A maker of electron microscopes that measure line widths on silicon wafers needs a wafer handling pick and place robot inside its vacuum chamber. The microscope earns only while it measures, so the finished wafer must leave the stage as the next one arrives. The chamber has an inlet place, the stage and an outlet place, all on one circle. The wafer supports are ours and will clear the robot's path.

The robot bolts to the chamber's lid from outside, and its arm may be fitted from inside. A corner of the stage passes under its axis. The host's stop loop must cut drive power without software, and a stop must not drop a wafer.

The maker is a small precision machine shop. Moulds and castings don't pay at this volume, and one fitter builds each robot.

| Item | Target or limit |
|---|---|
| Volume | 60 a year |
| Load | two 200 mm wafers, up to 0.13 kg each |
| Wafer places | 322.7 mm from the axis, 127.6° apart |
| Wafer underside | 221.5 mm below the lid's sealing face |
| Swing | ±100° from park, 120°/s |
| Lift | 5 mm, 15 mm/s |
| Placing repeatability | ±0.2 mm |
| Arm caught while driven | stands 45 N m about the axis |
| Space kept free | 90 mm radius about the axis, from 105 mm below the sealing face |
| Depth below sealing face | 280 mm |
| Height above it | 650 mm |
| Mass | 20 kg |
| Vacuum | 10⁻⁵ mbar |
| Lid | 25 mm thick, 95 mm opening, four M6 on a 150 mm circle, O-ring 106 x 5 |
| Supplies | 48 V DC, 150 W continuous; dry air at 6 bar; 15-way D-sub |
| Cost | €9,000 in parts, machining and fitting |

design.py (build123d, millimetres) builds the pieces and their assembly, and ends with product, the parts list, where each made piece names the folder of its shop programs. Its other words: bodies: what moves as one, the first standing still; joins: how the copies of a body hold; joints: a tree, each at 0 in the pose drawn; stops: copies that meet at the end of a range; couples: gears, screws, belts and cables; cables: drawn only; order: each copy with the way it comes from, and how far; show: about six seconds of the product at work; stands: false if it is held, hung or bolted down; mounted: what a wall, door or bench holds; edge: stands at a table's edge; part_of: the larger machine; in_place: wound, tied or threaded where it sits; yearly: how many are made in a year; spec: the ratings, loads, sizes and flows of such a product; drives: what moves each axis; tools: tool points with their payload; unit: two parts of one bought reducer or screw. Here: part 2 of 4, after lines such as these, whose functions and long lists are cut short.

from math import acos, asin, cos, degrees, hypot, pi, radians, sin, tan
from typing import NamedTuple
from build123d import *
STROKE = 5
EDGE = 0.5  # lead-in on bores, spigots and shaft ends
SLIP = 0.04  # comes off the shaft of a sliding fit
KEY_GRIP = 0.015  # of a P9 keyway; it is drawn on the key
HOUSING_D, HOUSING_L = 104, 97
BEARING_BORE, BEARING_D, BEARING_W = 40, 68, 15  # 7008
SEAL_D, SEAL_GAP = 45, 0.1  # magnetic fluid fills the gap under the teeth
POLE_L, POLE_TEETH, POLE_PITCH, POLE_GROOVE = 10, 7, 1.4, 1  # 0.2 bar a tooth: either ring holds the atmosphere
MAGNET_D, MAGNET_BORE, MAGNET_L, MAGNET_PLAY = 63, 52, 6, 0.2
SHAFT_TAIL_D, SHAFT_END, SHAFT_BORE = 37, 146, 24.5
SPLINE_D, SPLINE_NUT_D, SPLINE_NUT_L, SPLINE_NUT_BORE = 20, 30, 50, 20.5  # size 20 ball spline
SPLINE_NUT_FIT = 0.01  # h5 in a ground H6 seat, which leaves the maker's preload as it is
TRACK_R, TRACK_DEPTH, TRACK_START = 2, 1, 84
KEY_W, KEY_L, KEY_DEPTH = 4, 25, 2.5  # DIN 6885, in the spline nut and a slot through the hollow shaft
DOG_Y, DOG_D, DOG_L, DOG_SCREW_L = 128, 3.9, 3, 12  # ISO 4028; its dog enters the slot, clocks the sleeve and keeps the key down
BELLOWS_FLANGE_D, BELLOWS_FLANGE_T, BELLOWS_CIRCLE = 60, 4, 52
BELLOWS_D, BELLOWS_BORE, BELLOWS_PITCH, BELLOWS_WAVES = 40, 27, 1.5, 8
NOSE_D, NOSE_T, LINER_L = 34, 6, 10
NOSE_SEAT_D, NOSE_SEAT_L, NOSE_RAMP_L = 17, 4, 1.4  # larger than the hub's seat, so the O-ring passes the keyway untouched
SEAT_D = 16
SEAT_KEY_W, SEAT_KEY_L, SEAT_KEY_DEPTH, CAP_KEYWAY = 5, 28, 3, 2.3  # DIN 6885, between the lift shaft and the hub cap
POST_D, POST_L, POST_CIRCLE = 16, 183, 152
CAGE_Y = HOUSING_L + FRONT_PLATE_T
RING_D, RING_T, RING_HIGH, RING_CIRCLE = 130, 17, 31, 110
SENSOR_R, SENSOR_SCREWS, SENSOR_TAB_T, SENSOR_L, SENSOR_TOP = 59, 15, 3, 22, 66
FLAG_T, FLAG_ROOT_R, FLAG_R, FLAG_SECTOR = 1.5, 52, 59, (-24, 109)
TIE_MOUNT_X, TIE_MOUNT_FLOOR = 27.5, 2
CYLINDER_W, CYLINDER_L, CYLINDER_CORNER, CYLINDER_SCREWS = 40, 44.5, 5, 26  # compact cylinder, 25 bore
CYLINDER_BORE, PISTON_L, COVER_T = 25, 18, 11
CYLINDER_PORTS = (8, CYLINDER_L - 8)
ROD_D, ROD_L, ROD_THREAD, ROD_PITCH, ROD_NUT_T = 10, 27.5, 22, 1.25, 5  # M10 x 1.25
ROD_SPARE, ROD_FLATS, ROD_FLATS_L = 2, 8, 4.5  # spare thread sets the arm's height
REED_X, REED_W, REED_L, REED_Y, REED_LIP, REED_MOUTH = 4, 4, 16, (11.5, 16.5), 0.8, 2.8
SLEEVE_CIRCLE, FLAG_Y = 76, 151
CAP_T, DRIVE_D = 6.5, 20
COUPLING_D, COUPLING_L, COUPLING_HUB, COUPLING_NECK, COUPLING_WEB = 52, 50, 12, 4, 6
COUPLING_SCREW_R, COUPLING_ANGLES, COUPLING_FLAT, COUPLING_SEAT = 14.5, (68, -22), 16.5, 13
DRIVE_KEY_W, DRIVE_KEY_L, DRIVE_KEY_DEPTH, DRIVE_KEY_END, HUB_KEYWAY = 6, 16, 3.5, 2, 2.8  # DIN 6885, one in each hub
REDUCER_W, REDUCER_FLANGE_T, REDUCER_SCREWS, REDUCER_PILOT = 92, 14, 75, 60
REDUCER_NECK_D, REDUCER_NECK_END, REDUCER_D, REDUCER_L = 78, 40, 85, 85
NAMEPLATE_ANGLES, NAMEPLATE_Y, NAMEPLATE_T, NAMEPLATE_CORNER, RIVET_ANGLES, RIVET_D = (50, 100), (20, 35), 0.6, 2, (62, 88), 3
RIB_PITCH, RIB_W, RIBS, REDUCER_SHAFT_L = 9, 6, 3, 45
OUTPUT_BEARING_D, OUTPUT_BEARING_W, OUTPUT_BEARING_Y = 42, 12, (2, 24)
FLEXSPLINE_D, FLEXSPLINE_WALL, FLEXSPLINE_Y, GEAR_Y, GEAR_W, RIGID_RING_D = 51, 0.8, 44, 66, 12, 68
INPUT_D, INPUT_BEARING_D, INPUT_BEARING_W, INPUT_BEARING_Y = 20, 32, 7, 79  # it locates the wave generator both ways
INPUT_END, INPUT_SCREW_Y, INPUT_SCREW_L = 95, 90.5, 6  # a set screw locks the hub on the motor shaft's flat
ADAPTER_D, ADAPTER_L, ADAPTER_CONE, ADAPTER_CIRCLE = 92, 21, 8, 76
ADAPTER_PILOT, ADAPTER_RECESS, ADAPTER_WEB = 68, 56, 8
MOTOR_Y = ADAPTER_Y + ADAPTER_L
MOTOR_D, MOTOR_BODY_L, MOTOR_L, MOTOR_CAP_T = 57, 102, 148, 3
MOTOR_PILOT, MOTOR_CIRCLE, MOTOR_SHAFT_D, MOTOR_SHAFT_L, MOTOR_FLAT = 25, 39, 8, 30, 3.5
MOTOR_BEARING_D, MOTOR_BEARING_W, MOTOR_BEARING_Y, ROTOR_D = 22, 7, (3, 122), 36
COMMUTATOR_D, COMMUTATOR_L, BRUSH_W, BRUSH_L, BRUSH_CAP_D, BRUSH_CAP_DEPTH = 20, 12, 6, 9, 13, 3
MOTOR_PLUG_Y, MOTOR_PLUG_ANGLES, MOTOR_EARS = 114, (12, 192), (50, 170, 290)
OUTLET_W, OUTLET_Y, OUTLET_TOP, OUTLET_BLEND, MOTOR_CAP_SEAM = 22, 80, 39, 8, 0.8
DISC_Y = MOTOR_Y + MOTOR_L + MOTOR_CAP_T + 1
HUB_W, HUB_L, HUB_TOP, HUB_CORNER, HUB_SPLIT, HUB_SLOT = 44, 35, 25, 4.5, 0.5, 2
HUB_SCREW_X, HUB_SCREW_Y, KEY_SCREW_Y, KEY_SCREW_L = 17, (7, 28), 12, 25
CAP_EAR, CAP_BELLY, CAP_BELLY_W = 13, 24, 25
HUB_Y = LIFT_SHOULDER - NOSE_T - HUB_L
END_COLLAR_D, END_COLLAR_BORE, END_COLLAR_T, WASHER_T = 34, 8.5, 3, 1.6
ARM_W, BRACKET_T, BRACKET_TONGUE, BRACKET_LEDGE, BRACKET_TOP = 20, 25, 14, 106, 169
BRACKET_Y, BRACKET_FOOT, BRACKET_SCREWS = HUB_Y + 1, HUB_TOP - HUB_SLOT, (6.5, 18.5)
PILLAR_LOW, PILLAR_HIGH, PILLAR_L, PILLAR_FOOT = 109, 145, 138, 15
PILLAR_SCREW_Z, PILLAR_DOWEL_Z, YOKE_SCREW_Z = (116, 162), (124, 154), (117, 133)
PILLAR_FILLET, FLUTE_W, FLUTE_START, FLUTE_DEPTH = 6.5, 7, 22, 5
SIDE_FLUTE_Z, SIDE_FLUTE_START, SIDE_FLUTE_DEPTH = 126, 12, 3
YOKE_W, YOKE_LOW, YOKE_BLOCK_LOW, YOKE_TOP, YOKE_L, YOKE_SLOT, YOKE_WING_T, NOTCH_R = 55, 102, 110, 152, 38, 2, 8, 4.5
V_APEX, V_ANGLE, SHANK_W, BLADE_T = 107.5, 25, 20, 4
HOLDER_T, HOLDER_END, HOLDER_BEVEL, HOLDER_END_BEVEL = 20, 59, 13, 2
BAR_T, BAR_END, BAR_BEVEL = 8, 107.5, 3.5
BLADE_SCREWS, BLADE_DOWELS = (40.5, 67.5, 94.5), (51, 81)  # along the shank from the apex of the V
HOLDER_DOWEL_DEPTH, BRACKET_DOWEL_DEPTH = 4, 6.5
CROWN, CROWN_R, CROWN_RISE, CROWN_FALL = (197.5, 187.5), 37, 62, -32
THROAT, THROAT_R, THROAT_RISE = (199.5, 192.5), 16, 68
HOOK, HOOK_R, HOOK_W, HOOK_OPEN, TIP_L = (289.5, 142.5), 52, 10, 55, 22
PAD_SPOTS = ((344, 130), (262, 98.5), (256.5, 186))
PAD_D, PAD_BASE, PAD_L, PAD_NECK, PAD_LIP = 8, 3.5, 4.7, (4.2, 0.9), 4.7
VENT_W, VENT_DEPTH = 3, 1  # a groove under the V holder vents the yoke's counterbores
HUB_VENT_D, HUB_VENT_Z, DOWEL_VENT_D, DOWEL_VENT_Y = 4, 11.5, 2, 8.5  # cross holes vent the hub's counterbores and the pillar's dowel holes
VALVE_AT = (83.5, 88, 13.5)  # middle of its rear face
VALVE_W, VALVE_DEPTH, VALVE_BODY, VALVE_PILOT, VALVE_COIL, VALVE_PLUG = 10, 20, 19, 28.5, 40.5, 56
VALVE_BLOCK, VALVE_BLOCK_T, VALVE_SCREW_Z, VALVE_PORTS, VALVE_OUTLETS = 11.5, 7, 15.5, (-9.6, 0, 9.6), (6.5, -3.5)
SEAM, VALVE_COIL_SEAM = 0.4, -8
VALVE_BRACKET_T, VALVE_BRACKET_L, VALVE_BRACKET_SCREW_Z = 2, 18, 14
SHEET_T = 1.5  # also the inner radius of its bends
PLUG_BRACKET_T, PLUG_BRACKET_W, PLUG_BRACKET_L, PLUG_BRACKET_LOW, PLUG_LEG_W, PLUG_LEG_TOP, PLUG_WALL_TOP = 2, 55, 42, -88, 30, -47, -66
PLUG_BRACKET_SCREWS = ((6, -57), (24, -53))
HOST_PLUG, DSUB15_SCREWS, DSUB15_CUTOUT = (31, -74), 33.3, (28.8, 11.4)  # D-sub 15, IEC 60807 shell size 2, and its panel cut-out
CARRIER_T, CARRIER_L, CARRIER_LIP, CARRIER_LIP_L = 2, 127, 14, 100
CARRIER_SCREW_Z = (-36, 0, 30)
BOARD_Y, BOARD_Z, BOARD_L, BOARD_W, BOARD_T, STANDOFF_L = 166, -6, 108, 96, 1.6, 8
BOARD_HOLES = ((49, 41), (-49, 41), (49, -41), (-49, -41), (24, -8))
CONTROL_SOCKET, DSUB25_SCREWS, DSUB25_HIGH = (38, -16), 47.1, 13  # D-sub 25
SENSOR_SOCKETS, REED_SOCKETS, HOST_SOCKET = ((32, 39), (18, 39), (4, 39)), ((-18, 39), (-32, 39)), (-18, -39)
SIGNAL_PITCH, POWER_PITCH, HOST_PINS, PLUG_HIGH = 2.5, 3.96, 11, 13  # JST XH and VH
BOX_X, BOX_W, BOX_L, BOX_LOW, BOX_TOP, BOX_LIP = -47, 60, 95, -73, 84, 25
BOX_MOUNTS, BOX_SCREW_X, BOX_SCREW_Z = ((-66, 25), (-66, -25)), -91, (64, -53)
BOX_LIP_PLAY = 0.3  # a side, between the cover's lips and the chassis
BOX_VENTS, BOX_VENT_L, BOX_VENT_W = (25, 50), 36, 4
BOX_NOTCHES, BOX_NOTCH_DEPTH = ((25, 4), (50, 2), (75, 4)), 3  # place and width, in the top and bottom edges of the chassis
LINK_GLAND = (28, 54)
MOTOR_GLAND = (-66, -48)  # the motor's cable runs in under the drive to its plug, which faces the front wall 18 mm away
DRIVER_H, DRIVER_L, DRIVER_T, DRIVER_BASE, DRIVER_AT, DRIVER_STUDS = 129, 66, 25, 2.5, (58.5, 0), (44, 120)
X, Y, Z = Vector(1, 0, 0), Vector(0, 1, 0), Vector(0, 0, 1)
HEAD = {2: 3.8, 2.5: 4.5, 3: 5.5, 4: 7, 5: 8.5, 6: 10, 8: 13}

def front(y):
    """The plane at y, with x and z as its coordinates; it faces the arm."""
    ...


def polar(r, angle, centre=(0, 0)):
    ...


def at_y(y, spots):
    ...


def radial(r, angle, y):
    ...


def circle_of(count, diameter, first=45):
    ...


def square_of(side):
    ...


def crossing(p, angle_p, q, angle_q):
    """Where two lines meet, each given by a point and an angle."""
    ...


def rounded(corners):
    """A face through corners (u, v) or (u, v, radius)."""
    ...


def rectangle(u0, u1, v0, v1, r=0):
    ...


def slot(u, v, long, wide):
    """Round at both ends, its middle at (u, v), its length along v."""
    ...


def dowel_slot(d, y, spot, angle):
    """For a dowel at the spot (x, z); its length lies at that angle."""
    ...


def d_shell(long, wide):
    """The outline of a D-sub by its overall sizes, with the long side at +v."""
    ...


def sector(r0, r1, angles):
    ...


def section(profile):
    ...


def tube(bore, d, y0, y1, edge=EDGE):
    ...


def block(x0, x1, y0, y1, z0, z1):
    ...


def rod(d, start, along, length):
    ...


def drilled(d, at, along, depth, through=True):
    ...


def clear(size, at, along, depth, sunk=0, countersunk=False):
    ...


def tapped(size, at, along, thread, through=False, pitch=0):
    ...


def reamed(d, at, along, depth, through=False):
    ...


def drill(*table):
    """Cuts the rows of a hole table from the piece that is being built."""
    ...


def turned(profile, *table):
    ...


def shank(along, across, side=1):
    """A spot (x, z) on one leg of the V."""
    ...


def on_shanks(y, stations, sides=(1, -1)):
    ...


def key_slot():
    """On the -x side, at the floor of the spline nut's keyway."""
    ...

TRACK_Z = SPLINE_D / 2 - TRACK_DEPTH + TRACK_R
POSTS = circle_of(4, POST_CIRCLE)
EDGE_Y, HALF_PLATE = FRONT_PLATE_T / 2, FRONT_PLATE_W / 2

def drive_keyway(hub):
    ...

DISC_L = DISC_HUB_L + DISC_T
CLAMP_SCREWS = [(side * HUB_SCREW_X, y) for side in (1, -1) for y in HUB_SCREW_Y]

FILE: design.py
HUB_HOLES = dict(
    cap=tapped(4, [(x, y, HUB_SPLIT) for x, y in CLAMP_SCREWS], Z, 10)._replace(depth=HUB_TOP - HUB_SPLIT, through=True),  # through, so that they vent
    bracket=clear(5, [(0, BRACKET_Y - HUB_Y + y, HUB_SPLIT) for y in BRACKET_SCREWS], Z, BRACKET_FOOT - HUB_SPLIT, sunk=14),
    vent=drilled(HUB_VENT_D, [(-HUB_W / 2, BRACKET_Y - HUB_Y + sum(BRACKET_SCREWS) / 2, HUB_VENT_Z)], X, HUB_W / 2 + 2, False))  # it opens both counterbores


def hub_outline():
    with BuildSketch() as outline:
        add(rectangle(-HUB_W / 2, HUB_W / 2, HUB_SPLIT, HUB_TOP))
        chamfer(outline.vertices().group_by(Axis.Y)[-1], HUB_CORNER)
        Circle(SEAT_D / 2, mode=Mode.SUBTRACT)
    return outline.face()


def make_hub():
    with BuildPart() as piece:
        extrude(front(HUB_L) * hub_outline(), amount=HUB_L)
        add(block(-ARM_W / 2, ARM_W / 2, 0, HUB_L, BRACKET_FOOT, HUB_TOP), mode=Mode.SUBTRACT)
        drill(*HUB_HOLES.values())
    return piece.part


HUB_CAP_HOLES = dict(
    hub=clear(4, [(x, y, -CAP_EAR) for x, y in CLAMP_SCREWS], Z, CAP_EAR - HUB_SPLIT),
    key=tapped(6, [(0, KEY_SCREW_Y, -CAP_BELLY)], Z, CAP_BELLY - SEAT_D / 2 + 0.7, True))


def make_hub_cap():
    with BuildPart() as piece:
        with BuildSketch(front(HUB_L)):
            add(rectangle(-HUB_W / 2, HUB_W / 2, -CAP_EAR, -HUB_SPLIT))
            add(rectangle(-CAP_BELLY_W / 2, CAP_BELLY_W / 2, -CAP_BELLY, -HUB_SPLIT))
            Circle(SEAT_D / 2, mode=Mode.SUBTRACT)
        extrude(amount=HUB_L)
        half = (SEAT_KEY_W + KEY_GRIP) / 2  # no play on the key's flanks
        add(block(-half, half, 0, HUB_L, -SEAT_D / 2 - CAP_KEYWAY, 0), mode=Mode.SUBTRACT)  # vented by the key screw's slot
        drill(*HUB_CAP_HOLES.values())
    return piece.part


END_COLLAR = tube(END_COLLAR_BORE, END_COLLAR_D, 0, END_COLLAR_T)


def make_end_collar():
    return turned(END_COLLAR)


ARM_HALF, PILLAR_HALF = (ARM_W - SLIP) / 2, ARM_W / 2  # the pillar is a tap fit in the yoke's slot, drawn at its nominal size
BRACKET_HOLES = dict(
    hub=tapped(5, [(0, y, BRACKET_FOOT) for y in BRACKET_SCREWS], Z, 13),
    pillar=clear(6, [(0, BRACKET_T - BRACKET_TONGUE, z) for z in PILLAR_SCREW_Z], Y, BRACKET_TONGUE),
    dowel=reamed(4, [(0, BRACKET_T - BRACKET_TONGUE, PILLAR_DOWEL_Z[0])], Y, BRACKET_DOWEL_DEPTH)._replace(depth=DOWEL_VENT_Y + DOWEL_VENT_D),
    slot=drilled(3.8, [(0, BRACKET_T - BRACKET_TONGUE, PILLAR_DOWEL_Z[1])], Y, DOWEL_VENT_Y + DOWEL_VENT_D, False),  # leads the slot to its vent
    vents=drilled(DOWEL_VENT_D, [(-ARM_HALF, BRACKET_T - BRACKET_TONGUE + DOWEL_VENT_Y, z) for z in PILLAR_DOWEL_Z], X, ARM_HALF, False))
BRACKET_SLOT = dowel_slot(4, BRACKET_T - BRACKET_TONGUE, (0, PILLAR_DOWEL_Z[1]), 90)


def make_radial_bracket():
    with BuildPart() as piece:
        with BuildSketch(Plane.YZ):
            add(rectangle(0, BRACKET_T, BRACKET_FOOT, BRACKET_TOP))
            add(rectangle(0, BRACKET_T - BRACKET_TONGUE, BRACKET_LEDGE, BRACKET_TOP), mode=Mode.SUBTRACT)
        extrude(amount=ARM_HALF, both=True)
        extrude(BRACKET_SLOT, amount=BRACKET_DOWEL_DEPTH, dir=Y, mode=Mode.SUBTRACT)
        drill(*BRACKET_HOLES.values())
    return piece.part


PILLAR_HOLES = dict(
    low=tapped(6, [(0, 0, PILLAR_SCREW_Z[0])], -Y, 13),
    high=tapped(6, [(0, 0, PILLAR_SCREW_Z[1])], -Y, PILLAR_FOOT, True),
    dowels=reamed(4, [(0, 0, z) for z in PILLAR_DOWEL_Z], -Y, 6),
    yoke=tapped(5, [(0, -PILLAR_L, z) for z in YOKE_SCREW_Z], Y, 13))


def flute(across, start):
    """It runs out past the pillar's far end."""
    return rectangle(across - FLUTE_W / 2, across + FLUTE_W / 2, -PILLAR_L - FLUTE_W, -start, FLUTE_W / 2)


def pillar_outline():
    return rounded([(-PILLAR_L, PILLAR_LOW), (0, PILLAR_LOW), (0, BRACKET_TOP), (-PILLAR_FOOT, BRACKET_TOP), (-PILLAR_FOOT, PILLAR_HIGH, PILLAR_FILLET),
                    (-PILLAR_L, PILLAR_HIGH)])


def make_drop_pillar():
    with BuildPart() as piece:
        extrude(Plane.YZ * pillar_outline(), amount=PILLAR_HALF, both=True)
        extrude(Plane.XY.offset(PILLAR_HIGH) * flute(0, FLUTE_START), amount=-FLUTE_DEPTH, mode=Mode.SUBTRACT)
        for side in (1, -1):
            extrude(Plane.ZY.offset(side * PILLAR_HALF) * flute(SIDE_FLUTE_Z, SIDE_FLUTE_START), amount=-side * SIDE_FLUTE_DEPTH, mode=Mode.SUBTRACT)
        drill(*PILLAR_HOLES.values())
    return piece.part


LOW_EDGE, HIGH_EDGE = shank(0, -SHANK_W / 2), shank(0, SHANK_W / 2)


def v_outline(end):
    """The V with its centre block; the legs reach to end."""
    half = [crossing(LOW_EDGE, V_ANGLE, (0, YOKE_LOW), 0), shank(end, -SHANK_W / 2), shank(end, SHANK_W / 2),
            (*crossing(HIGH_EDGE, V_ANGLE, (YOKE_W / 2, 0), 90), NOTCH_R), (YOKE_W / 2, YOKE_TOP)]
    return rounded(half + [(-c[0], *c[1:]) for c in reversed(half)])


YOKE_HOLES = dict(
    pillar=clear(5, [(0, 0, z) for z in YOKE_SCREW_Z], Y, YOKE_L - YOKE_SLOT, sunk=7),
    blades=tapped(4, on_shanks(BLADE_T, BLADE_SCREWS), Y, YOKE_WING_T, True),
    dowels=reamed(3, on_shanks(BLADE_T, BLADE_DOWELS), Y, 5)._replace(depth=YOKE_WING_T, through=True))  # the drilled rest vents them


def make_holder_yoke():
    with BuildPart() as piece:
        extrude(front(BLADE_T + YOKE_WING_T) * v_outline(BAR_END), amount=YOKE_WING_T + BLADE_T)
        for x0, x1 in ((YOKE_W / 2, BAR_END), (-BAR_END, -YOKE_W / 2)):  # the blades' seats
            add(block(x0, x1, 0, BLADE_T, YOKE_LOW, BRACKET_TOP), mode=Mode.SUBTRACT)
        extrude(front(YOKE_L) * rectangle(-YOKE_W / 2, YOKE_W / 2, YOKE_BLOCK_LOW, YOKE_TOP), amount=YOKE_L - BLADE_T)
        add(block(-ARM_W / 2, ARM_W / 2, YOKE_L - YOKE_SLOT, YOKE_L, YOKE_LOW, YOKE_TOP), mode=Mode.SUBTRACT)
        add(block(-VENT_W / 2, VENT_W / 2, 0, VENT_DEPTH, YOKE_LOW, YOKE_SCREW_Z[1]), mode=Mode.SUBTRACT)
        drill(*YOKE_HOLES.values())
    return piece.part


HOLDER_HOLES = dict(
    screws=clear(4, on_shanks(-HOLDER_T, BLADE_SCREWS[:1]), Y, HOLDER_T, sunk=7),
    dowel=reamed(3, on_shanks(0, BLADE_DOWELS[:1], [1]), -Y, HOLDER_DOWEL_DEPTH))
HOLDER_SLOT = dowel_slot(3, 0, shank(BLADE_DOWELS[0], 0, -1), 0)


def make_v_holder():
    with BuildPart() as piece:
        extrude(front(0) * v_outline(HOLDER_END), amount=HOLDER_T)
        chamfer([piece.edges().sort_by_distance(end)[0] for end in on_shanks(-HOLDER_T, [HOLDER_END])], HOLDER_END_BEVEL)
        with BuildSketch(Plane.YZ):
            add(rounded([(0, YOKE_TOP), (-HOLDER_T, YOKE_TOP), (-HOLDER_T, YOKE_TOP - HOLDER_BEVEL)]))
        extrude(amount=YOKE_W / 2 + 1, both=True, mode=Mode.SUBTRACT)
        extrude(HOLDER_SLOT, amount=HOLDER_DOWEL_DEPTH, dir=-Y, mode=Mode.SUBTRACT)
        drill(*HOLDER_HOLES.values())
    return piece.part


BAR_START = HOLDER_END + 0.2


def bar_holes(side):
    return dict(screws=clear(4, [(side * s, -BAR_T, 0) for s in BLADE_SCREWS[1:]], Y, BAR_T, sunk=4), dowel=reamed(3, [(side * BLADE_DOWELS[1], 0, 0)], -Y, 4))


def make_right_clamp_bar():
    with BuildPart() as piece:
        with BuildSketch(Plane.YZ.offset(BAR_START)) as outline:
            add(rectangle(-BAR_T, 0, -SHANK_W / 2, SHANK_W / 2))
            chamfer(outline.vertices().group_by(Axis.Y)[-1].sort_by(Axis.X)[0], BAR_BEVEL)
        extrude(amount=BAR_END - BAR_START)
        drill(*bar_holes(1).values())
    return piece.part


def mirrored(right):
    with BuildPart() as piece:
        add(right)
        mirror(about=Plane.YZ, mode=Mode.REPLACE)
    return piece.part


def make_left_clamp_bar():
    return mirrored(make_right_clamp_bar())


def blade_outline():
    """Shank, crown over the throat, heel, and the hook with its straight tip."""
    inner, outer, root = HOOK_R - HOOK_W / 2, HOOK_R + HOOK_W / 2, (YOKE_W / 2 + 0.6, 0)
    crown_up, crown_down = polar(CROWN_R, CROWN_RISE + 90, CROWN), polar(CROWN_R, CROWN_FALL + 90, CROWN)
    throat_up, throat_down = polar(THROAT_R, THROAT_RISE + 90, THROAT), polar(THROAT_R, CROWN_FALL + 90, THROAT)
    heel, back = polar(inner, HOOK_OPEN + 90, HOOK), polar(outer, HOOK_OPEN + 90, HOOK)

    def bend(r):
        return [(*polar(r * hypot(1, 1), HOOK_OPEN + turn, HOOK), r) for turn in (135, 225)]

    def tip(r):
        return (*polar(TIP_L + HOOK_W / 2, HOOK_OPEN, polar(r, HOOK_OPEN - 90, HOOK)), HOOK_W / 2)

    return rounded([(*crossing(HIGH_EDGE, V_ANGLE, root, 90), 2), (*crossing(HIGH_EDGE, V_ANGLE, crown_up, CROWN_RISE), 20),
                    (*crossing(crown_up, CROWN_RISE, crown_down, CROWN_FALL), CROWN_R),
                    (*crossing(crown_down, CROWN_FALL, heel, HOOK_OPEN), 4), *bend(inner), tip(inner), tip(outer), *reversed(bend(outer)),
                    (*crossing(back, HOOK_OPEN, throat_down, CROWN_FALL), 7), (*crossing(throat_down, CROWN_FALL, throat_up, THROAT_RISE), THROAT_R),
                    (*crossing(throat_up, THROAT_RISE, LOW_EDGE, V_ANGLE), 45), (*crossing(LOW_EDGE, V_ANGLE, root, 90), 2)])


def blade_holes(side):
    return dict(screws=clear(4, on_shanks(0, BLADE_SCREWS, [side]), Y, BLADE_T), dowel=reamed(3, on_shanks(0, BLADE_DOWELS[:1], [side]), Y, BLADE_T, True),
                pads=clear(2, [(side * x, 0, z) for x, z in PAD_SPOTS], Y, BLADE_T, countersunk=True))


def blade_slot(side):
    return dowel_slot(3, 0, shank(BLADE_DOWELS[1], 0, side), side * V_ANGLE)  # under the clamp bar


def make_right_blade():
    """Milled all over from stress-relieved plate, flat within 0.1, with its edges broken."""
    with BuildPart() as piece:
        extrude(front(BLADE_T) * blade_outline(), amount=BLADE_T)
        extrude(blade_slot(1), amount=BLADE_T, dir=Y, mode=Mode.SUBTRACT)
        drill(*blade_holes(1).values())
    return piece.part


def make_left_blade():
    return mirrored(make_right_blade())


PAD = [(0, 0), (PAD_D, 0), (PAD_D, PAD_BASE, EDGE), (PAD_NECK[0], PAD_BASE), (PAD_NECK[0], PAD_BASE + PAD_NECK[1]), (PAD_LIP, PAD_BASE + PAD_NECK[1]),
       (PAD_LIP, PAD_L), (0, PAD_L)]
PAD_HOLE = tapped(2, [(0, PAD_L, 0)], -Y, PAD_L, True)


def make_wafer_pad():
    return turned(PAD, PAD_HOLE)


# ---------------------------------------------------------------- sheet metal and board
def strip(outside, t):
    """The section of a bent strip from the corners of its outer face, going anticlockwise; each bend has an inner radius of t."""
    spots = [Vector(*p) for p in outside]
    lefts = [Z.cross((b - a).normalized()) * t for a, b in zip(spots, spots[1:])]
    inside = [spots[0] + lefts[0], *(p + a + b for p, a, b in zip(spots[1:], lefts, lefts[1:])), spots[-1] + lefts[-1]]
    return rounded([(p.X, p.Y, r * (0 < k < len(spots) - 1)) for r, side in ((2 * t, spots), (t, inside[::-1])) for k, p in enumerate(side)])


VALVE_OUT = VALVE_AT[0] - HALF_PLATE
VALVE_BRACKET_HOLES = dict(
    plate=clear(3, [(VALVE_BRACKET_T, HOUSING_L + EDGE_Y - VALVE_AT[1], k * VALVE_BRACKET_SCREW_Z) for k in (1, -1)], -X, VALVE_BRACKET_T),
    valve=clear(2.5, [(VALVE_OUT, VALVE_BRACKET_T, k * VALVE_SCREW_Z) for k in (1, -1)], -Y, VALVE_BRACKET_T))


def make_valve_bracket():
    with BuildPart() as piece:
        extrude(strip([(0, VALVE_BRACKET_L), (0, 0), (VALVE_OUT + VALVE_W / 2, 0)], VALVE_BRACKET_T), amount=VALVE_BODY, both=True)
        extrude(front(0) * rectangle(VALVE_OUT - VALVE_W / 2 - 0.5, 2 * VALVE_OUT, -VALVE_BLOCK - 0.5, VALVE_BLOCK + 0.5, 1), amount=-VALVE_BRACKET_T,
                mode=Mode.SUBTRACT)
        drill(*VALVE_BRACKET_HOLES.values())
    return piece.part


HOST_SCREWS = [(HOST_PLUG[0] + k * DSUB15_SCREWS / 2, HOST_PLUG[1]) for k in (1, -1)]
PLUG_BRACKET_HOLES = dict(
    ring=clear(3, at_y(PLUG_BRACKET_T, PLUG_BRACKET_SCREWS), -Y, PLUG_BRACKET_T),
    plug=drilled(3.2, at_y(PLUG_BRACKET_L, HOST_SCREWS), -Y, PLUG_BRACKET_T))


def make_plug_bracket():
    outside = [(0, PLUG_LEG_TOP), (0, PLUG_BRACKET_LOW), (PLUG_BRACKET_L, PLUG_BRACKET_LOW), (PLUG_BRACKET_L, PLUG_WALL_TOP)]
    with BuildPart() as piece:
        extrude(Plane.YZ * strip(outside, PLUG_BRACKET_T), amount=PLUG_BRACKET_W)
        add(block(PLUG_LEG_W, PLUG_BRACKET_W, 0, 3 * PLUG_BRACKET_T, PLUG_BRACKET_LOW, 0), mode=Mode.SUBTRACT)  # the valve's leads pass here
        with BuildSketch(front(PLUG_BRACKET_L)), Locations(HOST_PLUG):
            add(d_shell(*DSUB15_CUTOUT), rotation=180)
        extrude(amount=PLUG_BRACKET_T, mode=Mode.SUBTRACT)
        drill(*PLUG_BRACKET_HOLES.values())
    return piece.part


CARRIER_HOLES = dict(
    plate=clear(4, [(-CARRIER_T, EDGE_Y, z) for z in CARRIER_SCREW_Z], X, CARRIER_T),
    standoffs=drilled(4.2, [(0, BOARD_Y - HOUSING_L - u, BOARD_Z + v) for u, v in BOARD_HOLES], -X, CARRIER_T))


def make_board_carrier():
    """The lip stiffens it and guards the board's edge."""
    low, high = BOARD_Z - BOARD_W / 2, BOARD_Z + BOARD_W / 2
    top = high + 2 * CARRIER_T
    with BuildPart() as piece:
        extrude(front(CARRIER_L) * strip([(0, low), (0, top), (-CARRIER_LIP, top)], CARRIER_T), amount=CARRIER_L)
        add(block(-CARRIER_LIP, 0, 0, CARRIER_L - CARRIER_LIP_L, high, top), mode=Mode.SUBTRACT)
        drill(*CARRIER_HOLES.values())
    return piece.part


BOARD_SCREWS = drilled(3.2, [(u, v, BOARD_T) for u, v in BOARD_HOLES], -Z, BOARD_T)
SOCKET_LOCKS = drilled(3.2, [(CONTROL_SOCKET[0], CONTROL_SOCKET[1] + k * DSUB25_SCREWS / 2, BOARD_T) for k in (1, -1)], -Z, BOARD_T)
HOST_PIN_HOLES = drilled(1.7, [(HOST_SOCKET[0] + (k - (HOST_PINS - 1) / 2) * POWER_PITCH, HOST_SOCKET[1], BOARD_T) for k in range(HOST_PINS)], -Z, BOARD_T)


def make_distribution_board():
    with BuildPart() as piece:
        with BuildSketch():
            Rectangle(BOARD_L, BOARD_W)
        extrude(amount=BOARD_T)
        drill(BOARD_SCREWS, SOCKET_LOCKS, HOST_PIN_HOLES)
    return piece.part


BOX_OUT = BOX_X - BOX_W

BOX_SCREWS = [(BOX_SCREW_X, z) for z in BOX_SCREW_Z]
DRIVER_SPOTS = [(DRIVER_AT[0] + i * DRIVER_STUDS[0] / 2, DRIVER_AT[1] + k * DRIVER_STUDS[1] / 2) for i in (1, -1) for k in (1, -1)]
CHASSIS_HOLES = dict(
    mounts=drilled(5.4, at_y(SHEET_T, BOX_MOUNTS), -Y, SHEET_T),
    front=clear(3, at_y(0, BOX_SCREWS), Y, SHEET_T),
    rear=clear(3, at_y(BOX_L, BOX_SCREWS), -Y, SHEET_T),
    gland=drilled(12.2, at_y(BOX_L, [MOTOR_GLAND]), -Y, SHEET_T),
    studs=drilled(3, [(BOX_X, y, z) for y, z in DRIVER_SPOTS], -X, SHEET_T))


def make_box_chassis():
    with BuildPart() as piece:
        extrude(Plane.XY.offset(BOX_LOW) * strip([(BOX_OUT, 0), (BOX_X, 0), (BOX_X, BOX_L), (BOX_OUT, BOX_L)], SHEET_T), amount=BOX_TOP - BOX_LOW)
        for x, z in POSTS[1:3]:  # room for the heads of two post screws
            add(block(x - 6.5, BOX_X, 0, 8, z - 6.5, z + 6.5), mode=Mode.SUBTRACT)
        add([block(BOX_X - SHEET_T, BOX_X, y - wide / 2, y + wide / 2, z, z + BOX_NOTCH_DEPTH)
             for y, wide in BOX_NOTCHES for z in (BOX_LOW, BOX_TOP - BOX_NOTCH_DEPTH)], mode=Mode.SUBTRACT)
        drill(*CHASSIS_HOLES.values())
    return piece.part


LIPS_Y = (SHEET_T + BOX_LIP_PLAY, BOX_L - SHEET_T - BOX_LIP_PLAY)
BOX_COVER_HOLES = dict(
    front=drilled(4.2, at_y(LIPS_Y[0] + SHEET_T, BOX_SCREWS), -Y, SHEET_T),
    rear=drilled(4.2, at_y(LIPS_Y[1] - SHEET_T, BOX_SCREWS), Y, SHEET_T),
    gland=drilled(16.2, [(BOX_OUT, *LINK_GLAND)], X, SHEET_T))


def make_box_cover():
    inset, reach = LIPS_Y[0] + 2 * SHEET_T + 1, BOX_X - SHEET_T - 0.5
    with BuildPart() as piece:
        extrude(front(BOX_L - inset) * strip([(reach, BOX_TOP), (BOX_OUT, BOX_TOP), (BOX_OUT, BOX_LOW), (reach, BOX_LOW)], SHEET_T), amount=BOX_L - 2 * inset)
        lips = [(BOX_OUT + BOX_LIP, LIPS_Y[1]), (BOX_OUT, LIPS_Y[1]), (BOX_OUT, LIPS_Y[0]), (BOX_OUT + BOX_LIP, LIPS_Y[0])]
        extrude(Plane.XY.offset(BOX_LOW + inset) * strip(lips, SHEET_T), amount=BOX_TOP - BOX_LOW - 2 * inset)
        with BuildSketch(Plane.XY.offset(BOX_LOW)), Locations([(BOX_X - BOX_W / 2 + 4, y) for y in BOX_VENTS]):
            SlotOverall(BOX_VENT_L, BOX_VENT_W)
        extrude(amount=BOX_TOP - BOX_LOW, mode=Mode.SUBTRACT)
        drill(*BOX_COVER_HOLES.values())
    return piece.part


# ---------------------------------------------------------------- standard parts (axis along z)
def hexagon(across_flats):
    return rounded(circle_of(6, across_flats / cos(pi / 6), 0))


def about_z(profile):
    return Plane.XZ * section(profile)


def screw(d, length, head="cap", vented=False):
    """A vented one has a slot along its thread and under its head."""
    key = {2: 1.5, 2.5: 2, 3: 2.5, 4: 3, 5: 4, 6: 5, 8: 6}[d] * (1 if head == "cap" else 0.75)
    wide, high = {3: (5.7, 1.65), 4: (7.6, 2.2), 5: (9.5, 2.75), 6: (10.5, 3.3)}[d] if head == "button" else (HEAD[d], d)
    top = {"cap": [(d, 0), (wide, 0), (wide, high, d / 10), (0, high)],
           "button": [(d, 0), (wide, 0), (wide, 0.15 * high), (0.9 * wide, 0.4 * high), (0.7 * wide, 0.75 * high), (0.45 * wide, high), (0, high)],
           "countersunk": [(d, -0.62 * d), (2.24 * d, 0), (0, 0)], "set": [(d, 0), (0, 0)]}[head]
    with BuildPart() as piece:
        revolve(about_z([(0, -length), (d, -length, d / 10), *top]), Axis.Z)
        extrude(Plane.XY.offset(top[-1][1]) * hexagon(key if head != "set" else d / 2), amount=-0.45 * d, mode=Mode.SUBTRACT)
        if vented:
            add(block(0.35 * d, 2 * d, -0.07 * d, 0.07 * d, -length, 0.07 * d), mode=Mode.SUBTRACT)
    return piece.part


def sleeve_on_z(profile):
    with BuildPart() as piece:
        revolve(about_z(profile), Axis.Z)
    return piece.part


def dowel(d, length, vented=False):
    """A vented one has a flat ground along it."""
    with BuildPart() as piece:
        revolve(about_z(tube(0, d, 0, length, d / 10)), Axis.Z)
        if vented:
            add(block(0.43 * d, d, -d, d, 0, length), mode=Mode.SUBTRACT)
    return piece.part


def feather_key(wide, long):
    """DIN 6885 A, along y; it lies on z = 0."""
    with BuildPart() as piece:
        extrude(slot(0, 0, long, wide + KEY_GRIP), amount=wide)
    return piece.part


def nut(d, across_flats, high):
    with BuildPart() as piece:
        extrude(hexagon(across_flats), amount=high)
        revolve(about_z([(d, 0), (1.2 * across_flats, 0, 0.1 * across_flats), (1.2 * across_flats, high, 0.1 * across_flats), (d, high)]), Axis.Z,
                mode=Mode.INTERSECT)
    return piece.part


def clinch_nut(d, shank_d, body_d, high):
    return sleeve_on_z([(d, -0.9), (shank_d, -0.9), (shank_d, 0), (body_d, 0), (body_d, high), (d, high)])


def o_ring(bore, cord):
    with BuildPart() as piece:
        Torus((bore + cord) / 2, cord / 2)
    return piece.part


def fitting(thread, thread_l, across_flats, hex_l, bore, nose):
    """A part that screws in at z = 0: thread, hexagon, then the rows (diameter, z) of its nose."""
    with BuildPart() as piece:
        revolve(about_z([(bore, -thread_l), (thread, -thread_l, 0.4), (thread, 0), (nose[0][0], 0), *nose, (bore, nose[-1][1])]), Axis.Z)
        if across_flats:
            with BuildSketch():
                add(hexagon(across_flats))
                Circle(thread / 2, mode=Mode.SUBTRACT)
            extrude(amount=hex_l)
    return piece.part


def gland(thread, across_flats, high, cable):
    return fitting(thread, 8, across_flats, 3.5, cable + 0.5, [(thread, 5.5), (1.1 * across_flats, 5.5), (1.1 * across_flats, high - 6),
                                                               (across_flats, high - 3), (thread - 1, high)])


def dog_screw():
    """Its shoulder is at z = 0."""
    top = DOG_SCREW_L - DOG_L
    with BuildPart() as piece:
        revolve(about_z([(0, -DOG_L), (DOG_D, -DOG_L, 0.3), (DOG_D, 0), (6, 0, 0.5), (6, top), (0, top)]), Axis.Z)
        extrude(Plane.XY.offset(top) * hexagon(3), amount=-3, mode=Mode.SUBTRACT)
    return piece.part


# ---------------------------------------------------------------- bought units (axis along y)
def bearing_ring(bore, d, width, inner):
    """The inner ring with its balls, or the outer ring."""
    middle, ball = (bore + d) / 2, 0.28 * (d - bore)
    with BuildPart() as piece:
        revolve(section(tube(bore, middle - 0.7 * ball, 0, width) if inner else tube(middle + 0.7 * ball, d, 0, width)), Axis.Y)
        with Locations(front(width / 2)):
            if inner:
                with PolarLocations(middle / 2, int(2 * middle / ball)):
                    Sphere(ball / 2)
            else:
                Torus(middle / 2, ball / 2 + 0.02, mode=Mode.SUBTRACT)
    return piece.part


def make_shaft_nut():
    with BuildPart() as piece:
        revolve(section([(BEARING_BORE, 0), (50, 0), (58, 2.3), (58, 9, EDGE), (BEARING_BORE, 9)]), Axis.Y)
        with BuildSketch(front(9)), PolarLocations(29, 4):
            Rectangle(5, 6)
        extrude(amount=9, mode=Mode.SUBTRACT)
    return piece.part


def make_ring_magnet():
    return turned(tube(MAGNET_BORE, MAGNET_D, 0, MAGNET_L, 0.3))


def make_seal_fluid():
    """It stands as one ring under each tooth of a pole; the seven are drawn as one film"""
    return turned(tube(SEAL_D + SLIP / 2, SEAL_D + 2 * SEAL_GAP, EDGE, POLE_L - EDGE, 0))


def make_spline_nut():
    with BuildPart() as piece:
        revolve(section(tube(SPLINE_NUT_BORE, SPLINE_NUT_D - SPLINE_NUT_FIT, SHAFT_END - SPLINE_NUT_L, SHAFT_END)), Axis.Y)
        for side in (1, -1):  # the two rows of balls fill their tracks without play
            add(rod(2 * TRACK_R, (0, SHAFT_END - SPLINE_NUT_L + 5, side * TRACK_Z), Y, SPLINE_NUT_L - 10))
        extrude(key_slot(), amount=KEY_W, mode=Mode.SUBTRACT)
    return piece.part


def diaphragms(y, waves):
    """The section of so many pairs of welded diaphragms, from y toward the arm."""
    inside = [(BELLOWS_BORE if k % 2 == 0 else BELLOWS_D, y - k * BELLOWS_PITCH / 2) for k in range(2 * waves + 1)]
    return [(d - 3, v) for d, v in inside] + inside[::-1]


def make_bellows_foot():
    with BuildPart() as piece:
        revolve(section(tube(SPLINE_D + 2, BELLOWS_FLANGE_D, -BELLOWS_FLANGE_T, 0)), Axis.Y)
        revolve(section(tube(36, 41.6, -1.5, 0, 0)), Axis.Y, mode=Mode.SUBTRACT)
        revolve(section(diaphragms(-BELLOWS_FLANGE_T, BELLOWS_WAVES)), Axis.Y)
        drill(BELLOWS_HOLES)
    return piece.part


def make_bellows_nose():
    """The ring on the lift shaft, with the liner that guides the diaphragms."""
    bore, groove = NOSE_SEAT_D + SLIP, NOSE_SEAT_D + 2.4
    return turned([(bore, -NOSE_T), (NOSE_D, -NOSE_T, EDGE), (NOSE_D, 0), (BELLOWS_BORE - 3.2, 0), (BELLOWS_BORE - 3.2, LINER_L),
                   (SPLINE_D + 0.5, LINER_L), (SPLINE_D + 0.5, 0), (bore, 0, 0.3), (bore, -1), (groove, -1), (groove, -3.1), (bore, -3.1)])


BELLOWS_HOLES = clear(4, at_y(-BELLOWS_FLANGE_T, circle_of(4, BELLOWS_CIRCLE)), Y, BELLOWS_FLANGE_T)
CYLINDER_HOLES = [tapped(5, at_y(CYLINDER_L, square_of(CYLINDER_SCREWS)), -Y, 12), tapped(5, [(0, y, CYLINDER_W / 2) for y in CYLINDER_PORTS], -Z, 5)]
PISTON_END = CYLINDER_L - COVER_T


def make_cylinder_barrel():
    chamber = PISTON_END - PISTON_L - STROKE
    with BuildPart() as piece:
        with BuildSketch(front(CYLINDER_L)) as outline:
            Rectangle(CYLINDER_W, CYLINDER_W)
            chamfer(outline.vertices(), CYLINDER_CORNER)
            for turn, across in ((0, REED_X), (0, -REED_X), (90, REED_X), (-90, -REED_X)):  # switch slots
                with Locations(Rot(0, 0, turn) * Pos(across, -CYLINDER_W / 2)):
                    add([rectangle(-REED_W / 2, REED_W / 2, REED_LIP, REED_W), rectangle(-REED_MOUTH / 2, REED_MOUTH / 2, 0, REED_W)], mode=Mode.SUBTRACT)
        extrude(amount=CYLINDER_L)
        revolve(section([(0, 0), (ROD_D + SLIP, 0), (ROD_D + SLIP, chamber - 4), (18, chamber - 4), (18, chamber), (CYLINDER_BORE, chamber),
                         (CYLINDER_BORE, PISTON_END),
                         (18, PISTON_END), (18, PISTON_END + 4.5), (0, PISTON_END + 4.5)]), Axis.Y, mode=Mode.SUBTRACT)
        drill(*CYLINDER_HOLES, drilled(2, CYLINDER_HOLES[1].at, -Z, 13))
    return piece.part


def make_cylinder_piston():
    with BuildPart() as piece:
        revolve(section([(0, -ROD_L), (ROD_D, -ROD_L, 0.8), (ROD_D, PISTON_END - PISTON_L), (CYLINDER_BORE - SLIP, PISTON_END - PISTON_L),
                         (CYLINDER_BORE - SLIP, PISTON_END), (0, PISTON_END)]), Axis.Y)
        add([block(x, x + 1, -EDGE - ROD_FLATS_L, -EDGE, -ROD_D, ROD_D) for x in (ROD_FLATS / 2, -ROD_D / 2)], mode=Mode.SUBTRACT)  # spanner flats
    return piece.part


REED_HOLE = tapped(2.5, [(0, REED_L - 3, REED_LIP)], Z, REED_W - REED_LIP, True)


def make_reed_switch():
    """Its set screw jacks it against the lips of the slot."""
    with BuildPart() as piece:
        extrude(front(REED_L) * rectangle(0.05 - REED_W / 2, REED_W / 2 - 0.05, REED_LIP, REED_W - 0.2, 0.4), amount=REED_L)
        drill(REED_HOLE)
    return piece.part


COUPLING_HUBS = [Rot(0, 90 - a, 0) * Pos(0, y, 0) for a, y in zip(COUPLING_ANGLES, (COUPLING_HUB / 2, COUPLING_L - COUPLING_HUB / 2))]
COUPLING_SCREWS = [hub * Rot(0, turn, 0) * Pos(side * COUPLING_SCREW_R, 0, 0) for hub, side in zip(COUPLING_HUBS, (1, -1)) for turn in (0, 180)]


def make_coupling():
    """Two split hubs with flats, a quarter turn apart, and a disc pack between their flanges."""
    neck, web = COUPLING_HUB + COUPLING_NECK, COUPLING_HUB + COUPLING_NECK + COUPLING_WEB
    half = [(COUPLING_D - 2, 0, EDGE), (COUPLING_D - 2, COUPLING_HUB, EDGE), (32, COUPLING_HUB), (32, neck), (COUPLING_D, neck, EDGE), (COUPLING_D, web, EDGE),
            (DRIVE_D, web), (DRIVE_D, 0, EDGE)]
    with BuildPart() as piece:
        revolve(section(half), Axis.Y)
        revolve(section([(d, COUPLING_L - y, *rest) for d, y, *rest in half]), Axis.Y)
        for hub, way in zip(COUPLING_HUBS, (1, -1)):
            y0, y1 = sorted((-way * COUPLING_HUB / 2, way * (web - COUPLING_HUB / 2)))
            add([block(-COUPLING_D, COUPLING_D, y0, y1, z, z + COUPLING_D).moved(hub) for z in (COUPLING_FLAT, -COUPLING_FLAT - COUPLING_D)], mode=Mode.SUBTRACT)
            add(block(-DRIVE_KEY_W / 2, DRIVE_KEY_W / 2, y0, y1, -DRIVE_D / 2 - HUB_KEYWAY, 0).moved(hub), mode=Mode.SUBTRACT)
            add(block(-COUPLING_D, COUPLING_D, -COUPLING_HUB / 2, COUPLING_HUB / 2, -0.6, 0.6).moved(hub), mode=Mode.SUBTRACT)
        revolve(section(tube(DRIVE_D + 8, COUPLING_D - 2, COUPLING_L / 2 - 0.6, COUPLING_L / 2 + 0.6, 0)), Axis.Y)
        for k, (x, z) in enumerate(circle_of(4, COUPLING_D - 12, COUPLING_ANGLES[0])):  # the disc's bolts go to each flange in turn
            start, way = (web, Y) if k % 2 else (COUPLING_L - web, -Y)
            add(rod(9, (x, start, z), way, COUPLING_L - 2 * web - 0.6))
        for place in COUPLING_SCREWS:
            add([rod(*row).moved(place) for row in ((9, (0, 0, COUPLING_SEAT), Z, 20), (5.5, (0, 0, 0), Z, 20), (5, (0, 0, -20), Z, 20))], mode=Mode.SUBTRACT)
    return piece.part


REDUCER_HOLES = dict(plate=clear(8, at_y(REDUCER_FLANGE_T, square_of(REDUCER_SCREWS)), -Y, REDUCER_FLANGE_T),
                     adapter=tapped(4, at_y(REDUCER_L, circle_of(4, ADAPTER_CIRCLE)), -Y, 11))


def make_reducer_case():
    ribs = []
    for k in range(RIBS):
        y = REDUCER_NECK_END + k * RIB_PITCH
        ribs += [(REDUCER_D + 1, y, 1.5), (REDUCER_D + 1, y + RIB_W, 1.5), (REDUCER_D - 5, y + RIB_W), (REDUCER_D - 5, y + RIB_PITCH)]
    bearings_end, wall, seat = OUTPUT_BEARING_Y[1] + OUTPUT_BEARING_W, INPUT_BEARING_Y - 0.5, INPUT_BEARING_Y + INPUT_BEARING_W
    with BuildPart() as piece:
        extrude(front(REDUCER_FLANGE_T) * rectangle(-REDUCER_W / 2, REDUCER_W / 2, -REDUCER_W / 2, REDUCER_W / 2, 8), amount=REDUCER_FLANGE_T)
        revolve(section([(0, -6), (REDUCER_PILOT - SLIP, -6, EDGE), (REDUCER_PILOT - SLIP, 1), (REDUCER_NECK_D, 1), (REDUCER_NECK_D, REDUCER_NECK_END), *ribs,
                         (REDUCER_D, REDUCER_NECK_END + RIBS * RIB_PITCH, 1.5), (REDUCER_D, REDUCER_L), (0, REDUCER_L)]), Axis.Y)
        revolve(section([(0, -6), (DRIVE_D + 1, -6), (DRIVE_D + 1, OUTPUT_BEARING_Y[0] - 1), (37, OUTPUT_BEARING_Y[0] - 1), (37, OUTPUT_BEARING_Y[0]),
                         (OUTPUT_BEARING_D, OUTPUT_BEARING_Y[0]),
                         (OUTPUT_BEARING_D, bearings_end), (37, bearings_end), (37, bearings_end + 2), (60, bearings_end + 2), (60, GEAR_Y),
                         (RIGID_RING_D, GEAR_Y), (ADAPTER_PILOT, REDUCER_L), (0, REDUCER_L)]),
                Axis.Y, mode=Mode.SUBTRACT)
        revolve(section([(INPUT_BEARING_D - 3, wall), (ADAPTER_PILOT + 1, wall), (ADAPTER_PILOT + 1, wall + 3), (INPUT_BEARING_D + 8, wall + 3),
                         (INPUT_BEARING_D + 8, seat + 1), (INPUT_BEARING_D - 3, seat + 1), (INPUT_BEARING_D - 3, seat), (INPUT_BEARING_D, seat),
                         (INPUT_BEARING_D, INPUT_BEARING_Y), (INPUT_BEARING_D - 3, INPUT_BEARING_Y)]), Axis.Y)  # the input bearing's seat
        drill(*REDUCER_HOLES.values())
    return piece.part


def make_reducer_nameplate():
    """It is blank; two drive rivets hold it on the case's neck."""
    r = REDUCER_NECK_D / 2
    with BuildPart() as piece:
        extrude(front(NAMEPLATE_Y[1]) * sector(r, r + NAMEPLATE_T, NAMEPLATE_ANGLES), amount=NAMEPLATE_Y[1] - NAMEPLATE_Y[0])
        fillet(piece.edges().group_by(SortBy.LENGTH)[0], NAMEPLATE_CORNER)
        with Locations([radial(r + NAMEPLATE_T / 2, a, sum(NAMEPLATE_Y) / 2) for a in RIVET_ANGLES]):
            Sphere(RIVET_D / 2)
        add(rod(REDUCER_NECK_D, (0, 0, 0), Y, REDUCER_NECK_END), mode=Mode.SUBTRACT)
    return piece.part


def make_circular_spline():
    """102 teeth, not drawn"""
    return turned(tube(FLEXSPLINE_D + 0.4, RIGID_RING_D, GEAR_Y, GEAR_Y + GEAR_W))


def make_flexspline():
    """The cup with 100 teeth, not drawn, on the output shaft."""
    inside, hub = FLEXSPLINE_D - 2 * FLEXSPLINE_WALL, OUTPUT_BEARING_Y[1] + OUTPUT_BEARING_W
    with BuildPart() as piece:
        revolve(section([(0, -REDUCER_SHAFT_L), (DRIVE_D, -REDUCER_SHAFT_L, EDGE), (DRIVE_D, hub), (26, hub), (26, hub + 3), (32, hub + 3), (32, FLEXSPLINE_Y),
                         (FLEXSPLINE_D, FLEXSPLINE_Y), (FLEXSPLINE_D, GEAR_Y + GEAR_W), (inside, GEAR_Y + GEAR_W), (inside, FLEXSPLINE_Y + FLEXSPLINE_WALL),
                         (32, FLEXSPLINE_Y + FLEXSPLINE_WALL), (32, FLEXSPLINE_Y + 5), (0, FLEXSPLINE_Y + 5)]), Axis.Y)
        extrude(drive_keyway(1), amount=DRIVE_KEY_W, mode=Mode.SUBTRACT)
    return piece.part


INPUT_HOLE = tapped(4, [(0, INPUT_SCREW_Y, -INPUT_D / 2)], Z, INPUT_D / 2 - MOTOR_FLAT, True)


def make_wave_generator():
    """The elliptical cam with its thin bearing. Its hub takes the motor's flatted shaft; a shoulder and a circlip hold it in the input bearing."""
    r, seat = FLEXSPLINE_D / 2 - FLEXSPLINE_WALL - 0.1, INPUT_BEARING_Y + INPUT_BEARING_W
    with BuildPart() as piece:
        with BuildSketch(front(GEAR_Y + GEAR_W - 1)):
            Ellipse(r, r - 1)
        extrude(amount=GEAR_W - 3)
        revolve(section([(0, GEAR_Y + 2), (INPUT_D + 3, GEAR_Y + 2), (INPUT_D + 3, INPUT_BEARING_Y), (INPUT_D, INPUT_BEARING_Y), (INPUT_D, seat),
                         (INPUT_D + 3, seat), (INPUT_D + 3, seat + 1.2), (INPUT_D, seat + 1.2), (INPUT_D, INPUT_END, EDGE), (0, INPUT_END)]), Axis.Y)
        with BuildSketch(front(INPUT_END)):
            Circle(MOTOR_SHAFT_D / 2)
            add(rectangle(-5, 5, -5, -MOTOR_FLAT), mode=Mode.SUBTRACT)
        extrude(amount=REDUCER_L, mode=Mode.SUBTRACT)
        drill(INPUT_HOLE)
    return piece.part


MOTOR_HOLES = tapped(4, at_y(0, circle_of(4, MOTOR_CIRCLE, 0)), Y, 9)
MOTOR_BELL, MOTOR_INSIDE = 13, MOTOR_D - 6
FLUX_RING_BORE, FLUX_RING_D = 47, 54  # the steel that closes the magnets' circuit


def make_motor_body():
    seat = MOTOR_BEARING_Y[0]
    return turned([(MOTOR_SHAFT_D + 1, -2), (MOTOR_PILOT - SLIP, -2, EDGE), (MOTOR_PILOT - SLIP, 0), (MOTOR_D, 0), (MOTOR_D, MOTOR_BODY_L),
                   (FLUX_RING_D, MOTOR_BODY_L), (FLUX_RING_D, MOTOR_BELL),
                   (MOTOR_BEARING_D, MOTOR_BELL), (MOTOR_BEARING_D, seat), (18, seat), (18, seat - 1), (MOTOR_SHAFT_D + 1, seat - 1)], MOTOR_HOLES)


ARMATURE_Y = (MOTOR_BELL + 12, MOTOR_BODY_L - 12)
BRUSH_CAP_R = MOTOR_D / 2 - BRUSH_CAP_DEPTH


def brush_place(angle):
    """z points out through the brush's cap."""
    return Pos(0, MOTOR_PLUG_Y, 0) * Rot(0, 90 - angle, 0)


def make_motor_stator():
    """The flux ring with its two ferrite magnets (Y30H-2)."""
    with BuildPart() as piece:
        revolve(section(tube(FLUX_RING_BORE, FLUX_RING_D, MOTOR_BELL, MOTOR_BODY_L - 2, 0)), Axis.Y)
        for a in MOTOR_PLUG_ANGLES:
            extrude(front(ARMATURE_Y[1]) * sector(ROTOR_D / 2 + 0.5, FLUX_RING_BORE / 2 + 0.5, (a - 70, a + 70)), amount=ARMATURE_Y[1] - ARMATURE_Y[0])
    return piece.part


def make_motor_tail():
    """The rear housing with the brush holders and the cable outlet."""
    seat, wall = MOTOR_BEARING_Y[1], MOTOR_BEARING_Y[1] + MOTOR_BEARING_W
    with BuildPart() as piece:
        with BuildSketch(front(MOTOR_L)) as outline:  # the outlet's sides blend into the housing
            Circle(MOTOR_D / 2)
            add(rectangle(-OUTLET_W / 2, OUTLET_W / 2, 0, OUTLET_TOP + 1))
            fillet(outline.vertices().group_by(Axis.Y)[-2], OUTLET_BLEND)
        extrude(amount=MOTOR_L - OUTLET_Y)
        with BuildSketch(Plane.YZ):
            add(rounded([(OUTLET_Y, MOTOR_D / 2 + 0.1), (MOTOR_BODY_L, MOTOR_D / 2 + 0.1), (MOTOR_BODY_L, 20), (MOTOR_L - 4, 20),
                         (MOTOR_L - 4, MOTOR_D / 2 - 4), (MOTOR_PLUG_Y + 6, OUTLET_TOP, 30), (OUTLET_Y, OUTLET_TOP, 1)]))
        extrude(amount=MOTOR_D, both=True, mode=Mode.INTERSECT)
        revolve(section(tube(0, MOTOR_D + 0.5, MOTOR_BODY_L, MOTOR_L, 0)), Axis.Y)
        with Locations([(x, MOTOR_L - 13, z) for x, z in EARS]):
            Sphere(3.5, rotation=(90, 0, 0))
        add([rod(7, (x, MOTOR_L - 13, z), Y, 13) for x, z in EARS])
        revolve(section([(0, MOTOR_BODY_L), (MOTOR_INSIDE, MOTOR_BODY_L), (MOTOR_INSIDE, seat), (MOTOR_BEARING_D, seat), (MOTOR_BEARING_D, wall), (18, wall),
                         (18, wall + 2), (44, wall + 2), (44, MOTOR_L), (0, MOTOR_L)]),
                Axis.Y, mode=Mode.SUBTRACT)
        for place in map(brush_place, MOTOR_PLUG_ANGLES):
            add(rod(BRUSH_CAP_D + 2, (0, 0, COMMUTATOR_D / 2 + 2), Z, BRUSH_CAP_R - COMMUTATOR_D / 2 - 1.5).moved(place))
            add([rod(BRUSH_CAP_D, (0, 0, BRUSH_CAP_R), Z, 2 * BRUSH_CAP_DEPTH).moved(place),
                 block(-BRUSH_W / 2, BRUSH_W / 2, -BRUSH_W / 2, BRUSH_W / 2, 0, MOTOR_D / 2).moved(place)], mode=Mode.SUBTRACT)
    return piece.part


EARS = [polar(MOTOR_D / 2, a) for a in MOTOR_EARS]


def make_motor_cap():
    with BuildPart() as piece:
        with BuildSketch(front(MOTOR_L + MOTOR_CAP_T)):
            Circle(MOTOR_D / 2 + 0.5)
            with Locations(EARS):
                Circle(3.7)
            Circle(MOTOR_SHAFT_D / 2 + 0.5, mode=Mode.SUBTRACT)
        extrude(amount=MOTOR_CAP_T - MOTOR_CAP_SEAM)
        revolve(section(tube(MOTOR_INSIDE - 6, MOTOR_D - 1, MOTOR_L, MOTOR_L + MOTOR_CAP_SEAM, 0)), Axis.Y)  # its gasket lies back in the seam
        add([rod(4.5, (x, MOTOR_L + MOTOR_CAP_T, z), Y, 2) for x, z in EARS])
    return piece.part


def make_motor_plug():
    """A brush's screw cap."""
    with BuildPart() as piece:
        revolve(about_z(tube(0, BRUSH_CAP_D, -BRUSH_CAP_DEPTH, 1)), Axis.Z)
        add(block(-0.6, 0.6, -5, 5, 0, 1), mode=Mode.SUBTRACT)
    return piece.part


def make_motor_brush():
    """The carbon with its spring, from the commutator to the cap."""
    half, top = BRUSH_W / 2 - 0.05, COMMUTATOR_D / 2 + BRUSH_L
    with BuildPart() as piece:
        add(block(-half, half, -half, half, COMMUTATOR_D / 2, top))
        revolve(about_z(tube(BRUSH_W - 2, BRUSH_W - 1, top, BRUSH_CAP_R, 0)), Axis.Z)
    return piece.part


def make_motor_encoder():
    """The encoder's board with the read head that straddles the code disc."""
    return turned([(12, 132), (44, 132), (44, 143), (30, 143), (30, 140), (40, 140), (40, 134), (12, 134)])


def make_motor_rotor():
    """The armature with the heads of its winding, the commutator and the code disc."""
    end, d = DISC_Y + DISC_L - MOTOR_Y - 1, MOTOR_SHAFT_D - 0.02
    (y0, y1), seats = ARMATURE_Y, (MOTOR_BEARING_Y[0] + MOTOR_BEARING_W, MOTOR_BEARING_Y[1])
    bars, head = [MOTOR_PLUG_Y + k * COMMUTATOR_L / 2 for k in (-1, 1)], ROTOR_D - 3
    with BuildPart() as piece:
        revolve(section([(0, -MOTOR_SHAFT_L), (d, -MOTOR_SHAFT_L, EDGE), (d, seats[0]), (11, seats[0]), (11, y0 - 9), (head, y0 - 9, 2), (head, y0), (ROTOR_D, y0),
                         (ROTOR_D, y1), (head, y1), (head, y1 + 9, 2), (11, y1 + 9), (11, bars[0]), (COMMUTATOR_D, bars[0]), (COMMUTATOR_D, bars[1]), (11, bars[1]),
                         (11, seats[1]), (d, seats[1]), (d, 136.5), (36, 136.5), (36, 137.5), (d, 137.5), (d, end, EDGE), (0, end)]), Axis.Y)
        add([block(-5, 5, -MOTOR_SHAFT_L, -6, -5, -MOTOR_FLAT), block(-5, 5, DISC_Y - MOTOR_Y, end, MOTOR_FLAT, 5)], mode=Mode.SUBTRACT)
    return piece.part


VALVE_HOLES = [tapped(2.5, [(0, 0, k * VALVE_SCREW_Z) for k in (1, -1)], -Y, 6), tapped(5, [(0, -VALVE_DEPTH, z) for z in VALVE_PORTS], Y, 4.5),
               tapped(5, [(0, VALVE_BLOCK_T, z) for z in VALVE_OUTLETS], -Y, 4.5)]


def make_valve_body():
    half = [(VALVE_BLOCK_T, VALVE_BLOCK, 1), (0, VALVE_BLOCK), (0, VALVE_BODY + 1), (6, VALVE_BODY + 2), (6, VALVE_PILOT), (-VALVE_DEPTH, VALVE_PILOT)]
    with BuildPart() as piece:
        extrude(Plane.YZ * rounded(half + [(c[0], -c[1], *c[2:]) for c in reversed(half)]), amount=VALVE_W / 2, both=True)
        add([rod(5, (0, 6, k * (VALVE_PILOT - 3.5)), Y, 1.5) for k in (1, -1)])  # manual overrides
        add([block(x, x + SEAM, -VALVE_DEPTH, 0, z - SEAM / 2, z + SEAM / 2) for x in (-VALVE_W / 2, VALVE_W / 2 - SEAM) for z in (VALVE_BLOCK, -VALVE_BLOCK)],
            mode=Mode.SUBTRACT)  # seams to the end covers
        drill(*VALVE_HOLES)
    return piece.part


def make_valve_coil():
    with BuildPart() as piece:
        extrude(Plane.XY.offset(VALVE_PILOT) * rectangle(-VALVE_W / 2, VALVE_W / 2, -VALVE_DEPTH, 9, 0.8), amount=VALVE_COIL - VALVE_PILOT)
        add([block(x, x + SEAM, VALVE_COIL_SEAM, VALVE_COIL_SEAM + SEAM, VALVE_PILOT, VALVE_COIL) for x in (-VALVE_W / 2, VALVE_W / 2 - SEAM)], mode=Mode.SUBTRACT)
        extrude(Plane.XY.offset(VALVE_COIL) * rectangle(-4, 4, -6, 8, 0.5), amount=5)
        extrude(Plane.XY.offset(VALVE_COIL) * rectangle(-3.5, 3.5, -6, 3, 0.5), amount=VALVE_PLUG - VALVE_COIL)
    return piece.part


def make_slot_sensor():
    """x points away from the shaft; the flag runs through the slot."""
    slot, inside = FLAG_Y + FLAG_T / 2 - CAGE_Y - RING_HIGH, FLAG_ROOT_R + 1.5
    with BuildPart() as piece:
        extrude(front(SENSOR_TAB_T) * rectangle(SENSOR_R - 3.5, SENSOR_R + 3.5, -10.5, 10.5, 3), amount=SENSOR_TAB_T)
        add(block(inside, SENSOR_TOP, 0, SENSOR_L, -4, 4))
        add(block(inside, FLAG_R + 1.5, slot - 2.5, slot + 2.5, -4, 4), mode=Mode.SUBTRACT)
        drill(clear(3, [(SENSOR_R, 0, k * SENSOR_SCREWS / 2) for k in (1, -1)], Y, SENSOR_TAB_T))
    return piece.part


def make_tie_mount():
    with BuildPart() as piece:
        extrude(rectangle(-8, 8, -4.7, 4.7, 1), amount=8)
        add([block(-5, 5, -5, 5, 5, 8), block(-8, 8, -2.6, 2.6, 2.2, 4.2), rod(6, (0, 0, TIE_MOUNT_FLOOR), Z, 6), rod(3.4, (0, 0, 0), Z, 6)],
            mode=Mode.SUBTRACT)
    return piece.part


def make_cable_tie():
    """Round a post, with its tail along -z."""
    r = POST_D / 2
    with BuildPart() as piece:
        revolve(section(tube(POST_D, POST_D + 2.4, -2.4, 2.4, 0)), Axis.Y)
        extrude(Plane.YZ.offset(r + 0.2) * rectangle(-4, 4, -4, 4, 1.5), amount=5.5)
        add(block(r + 2, r + 3.2, -2.4, 2.4, -46, 0))
    return piece.part
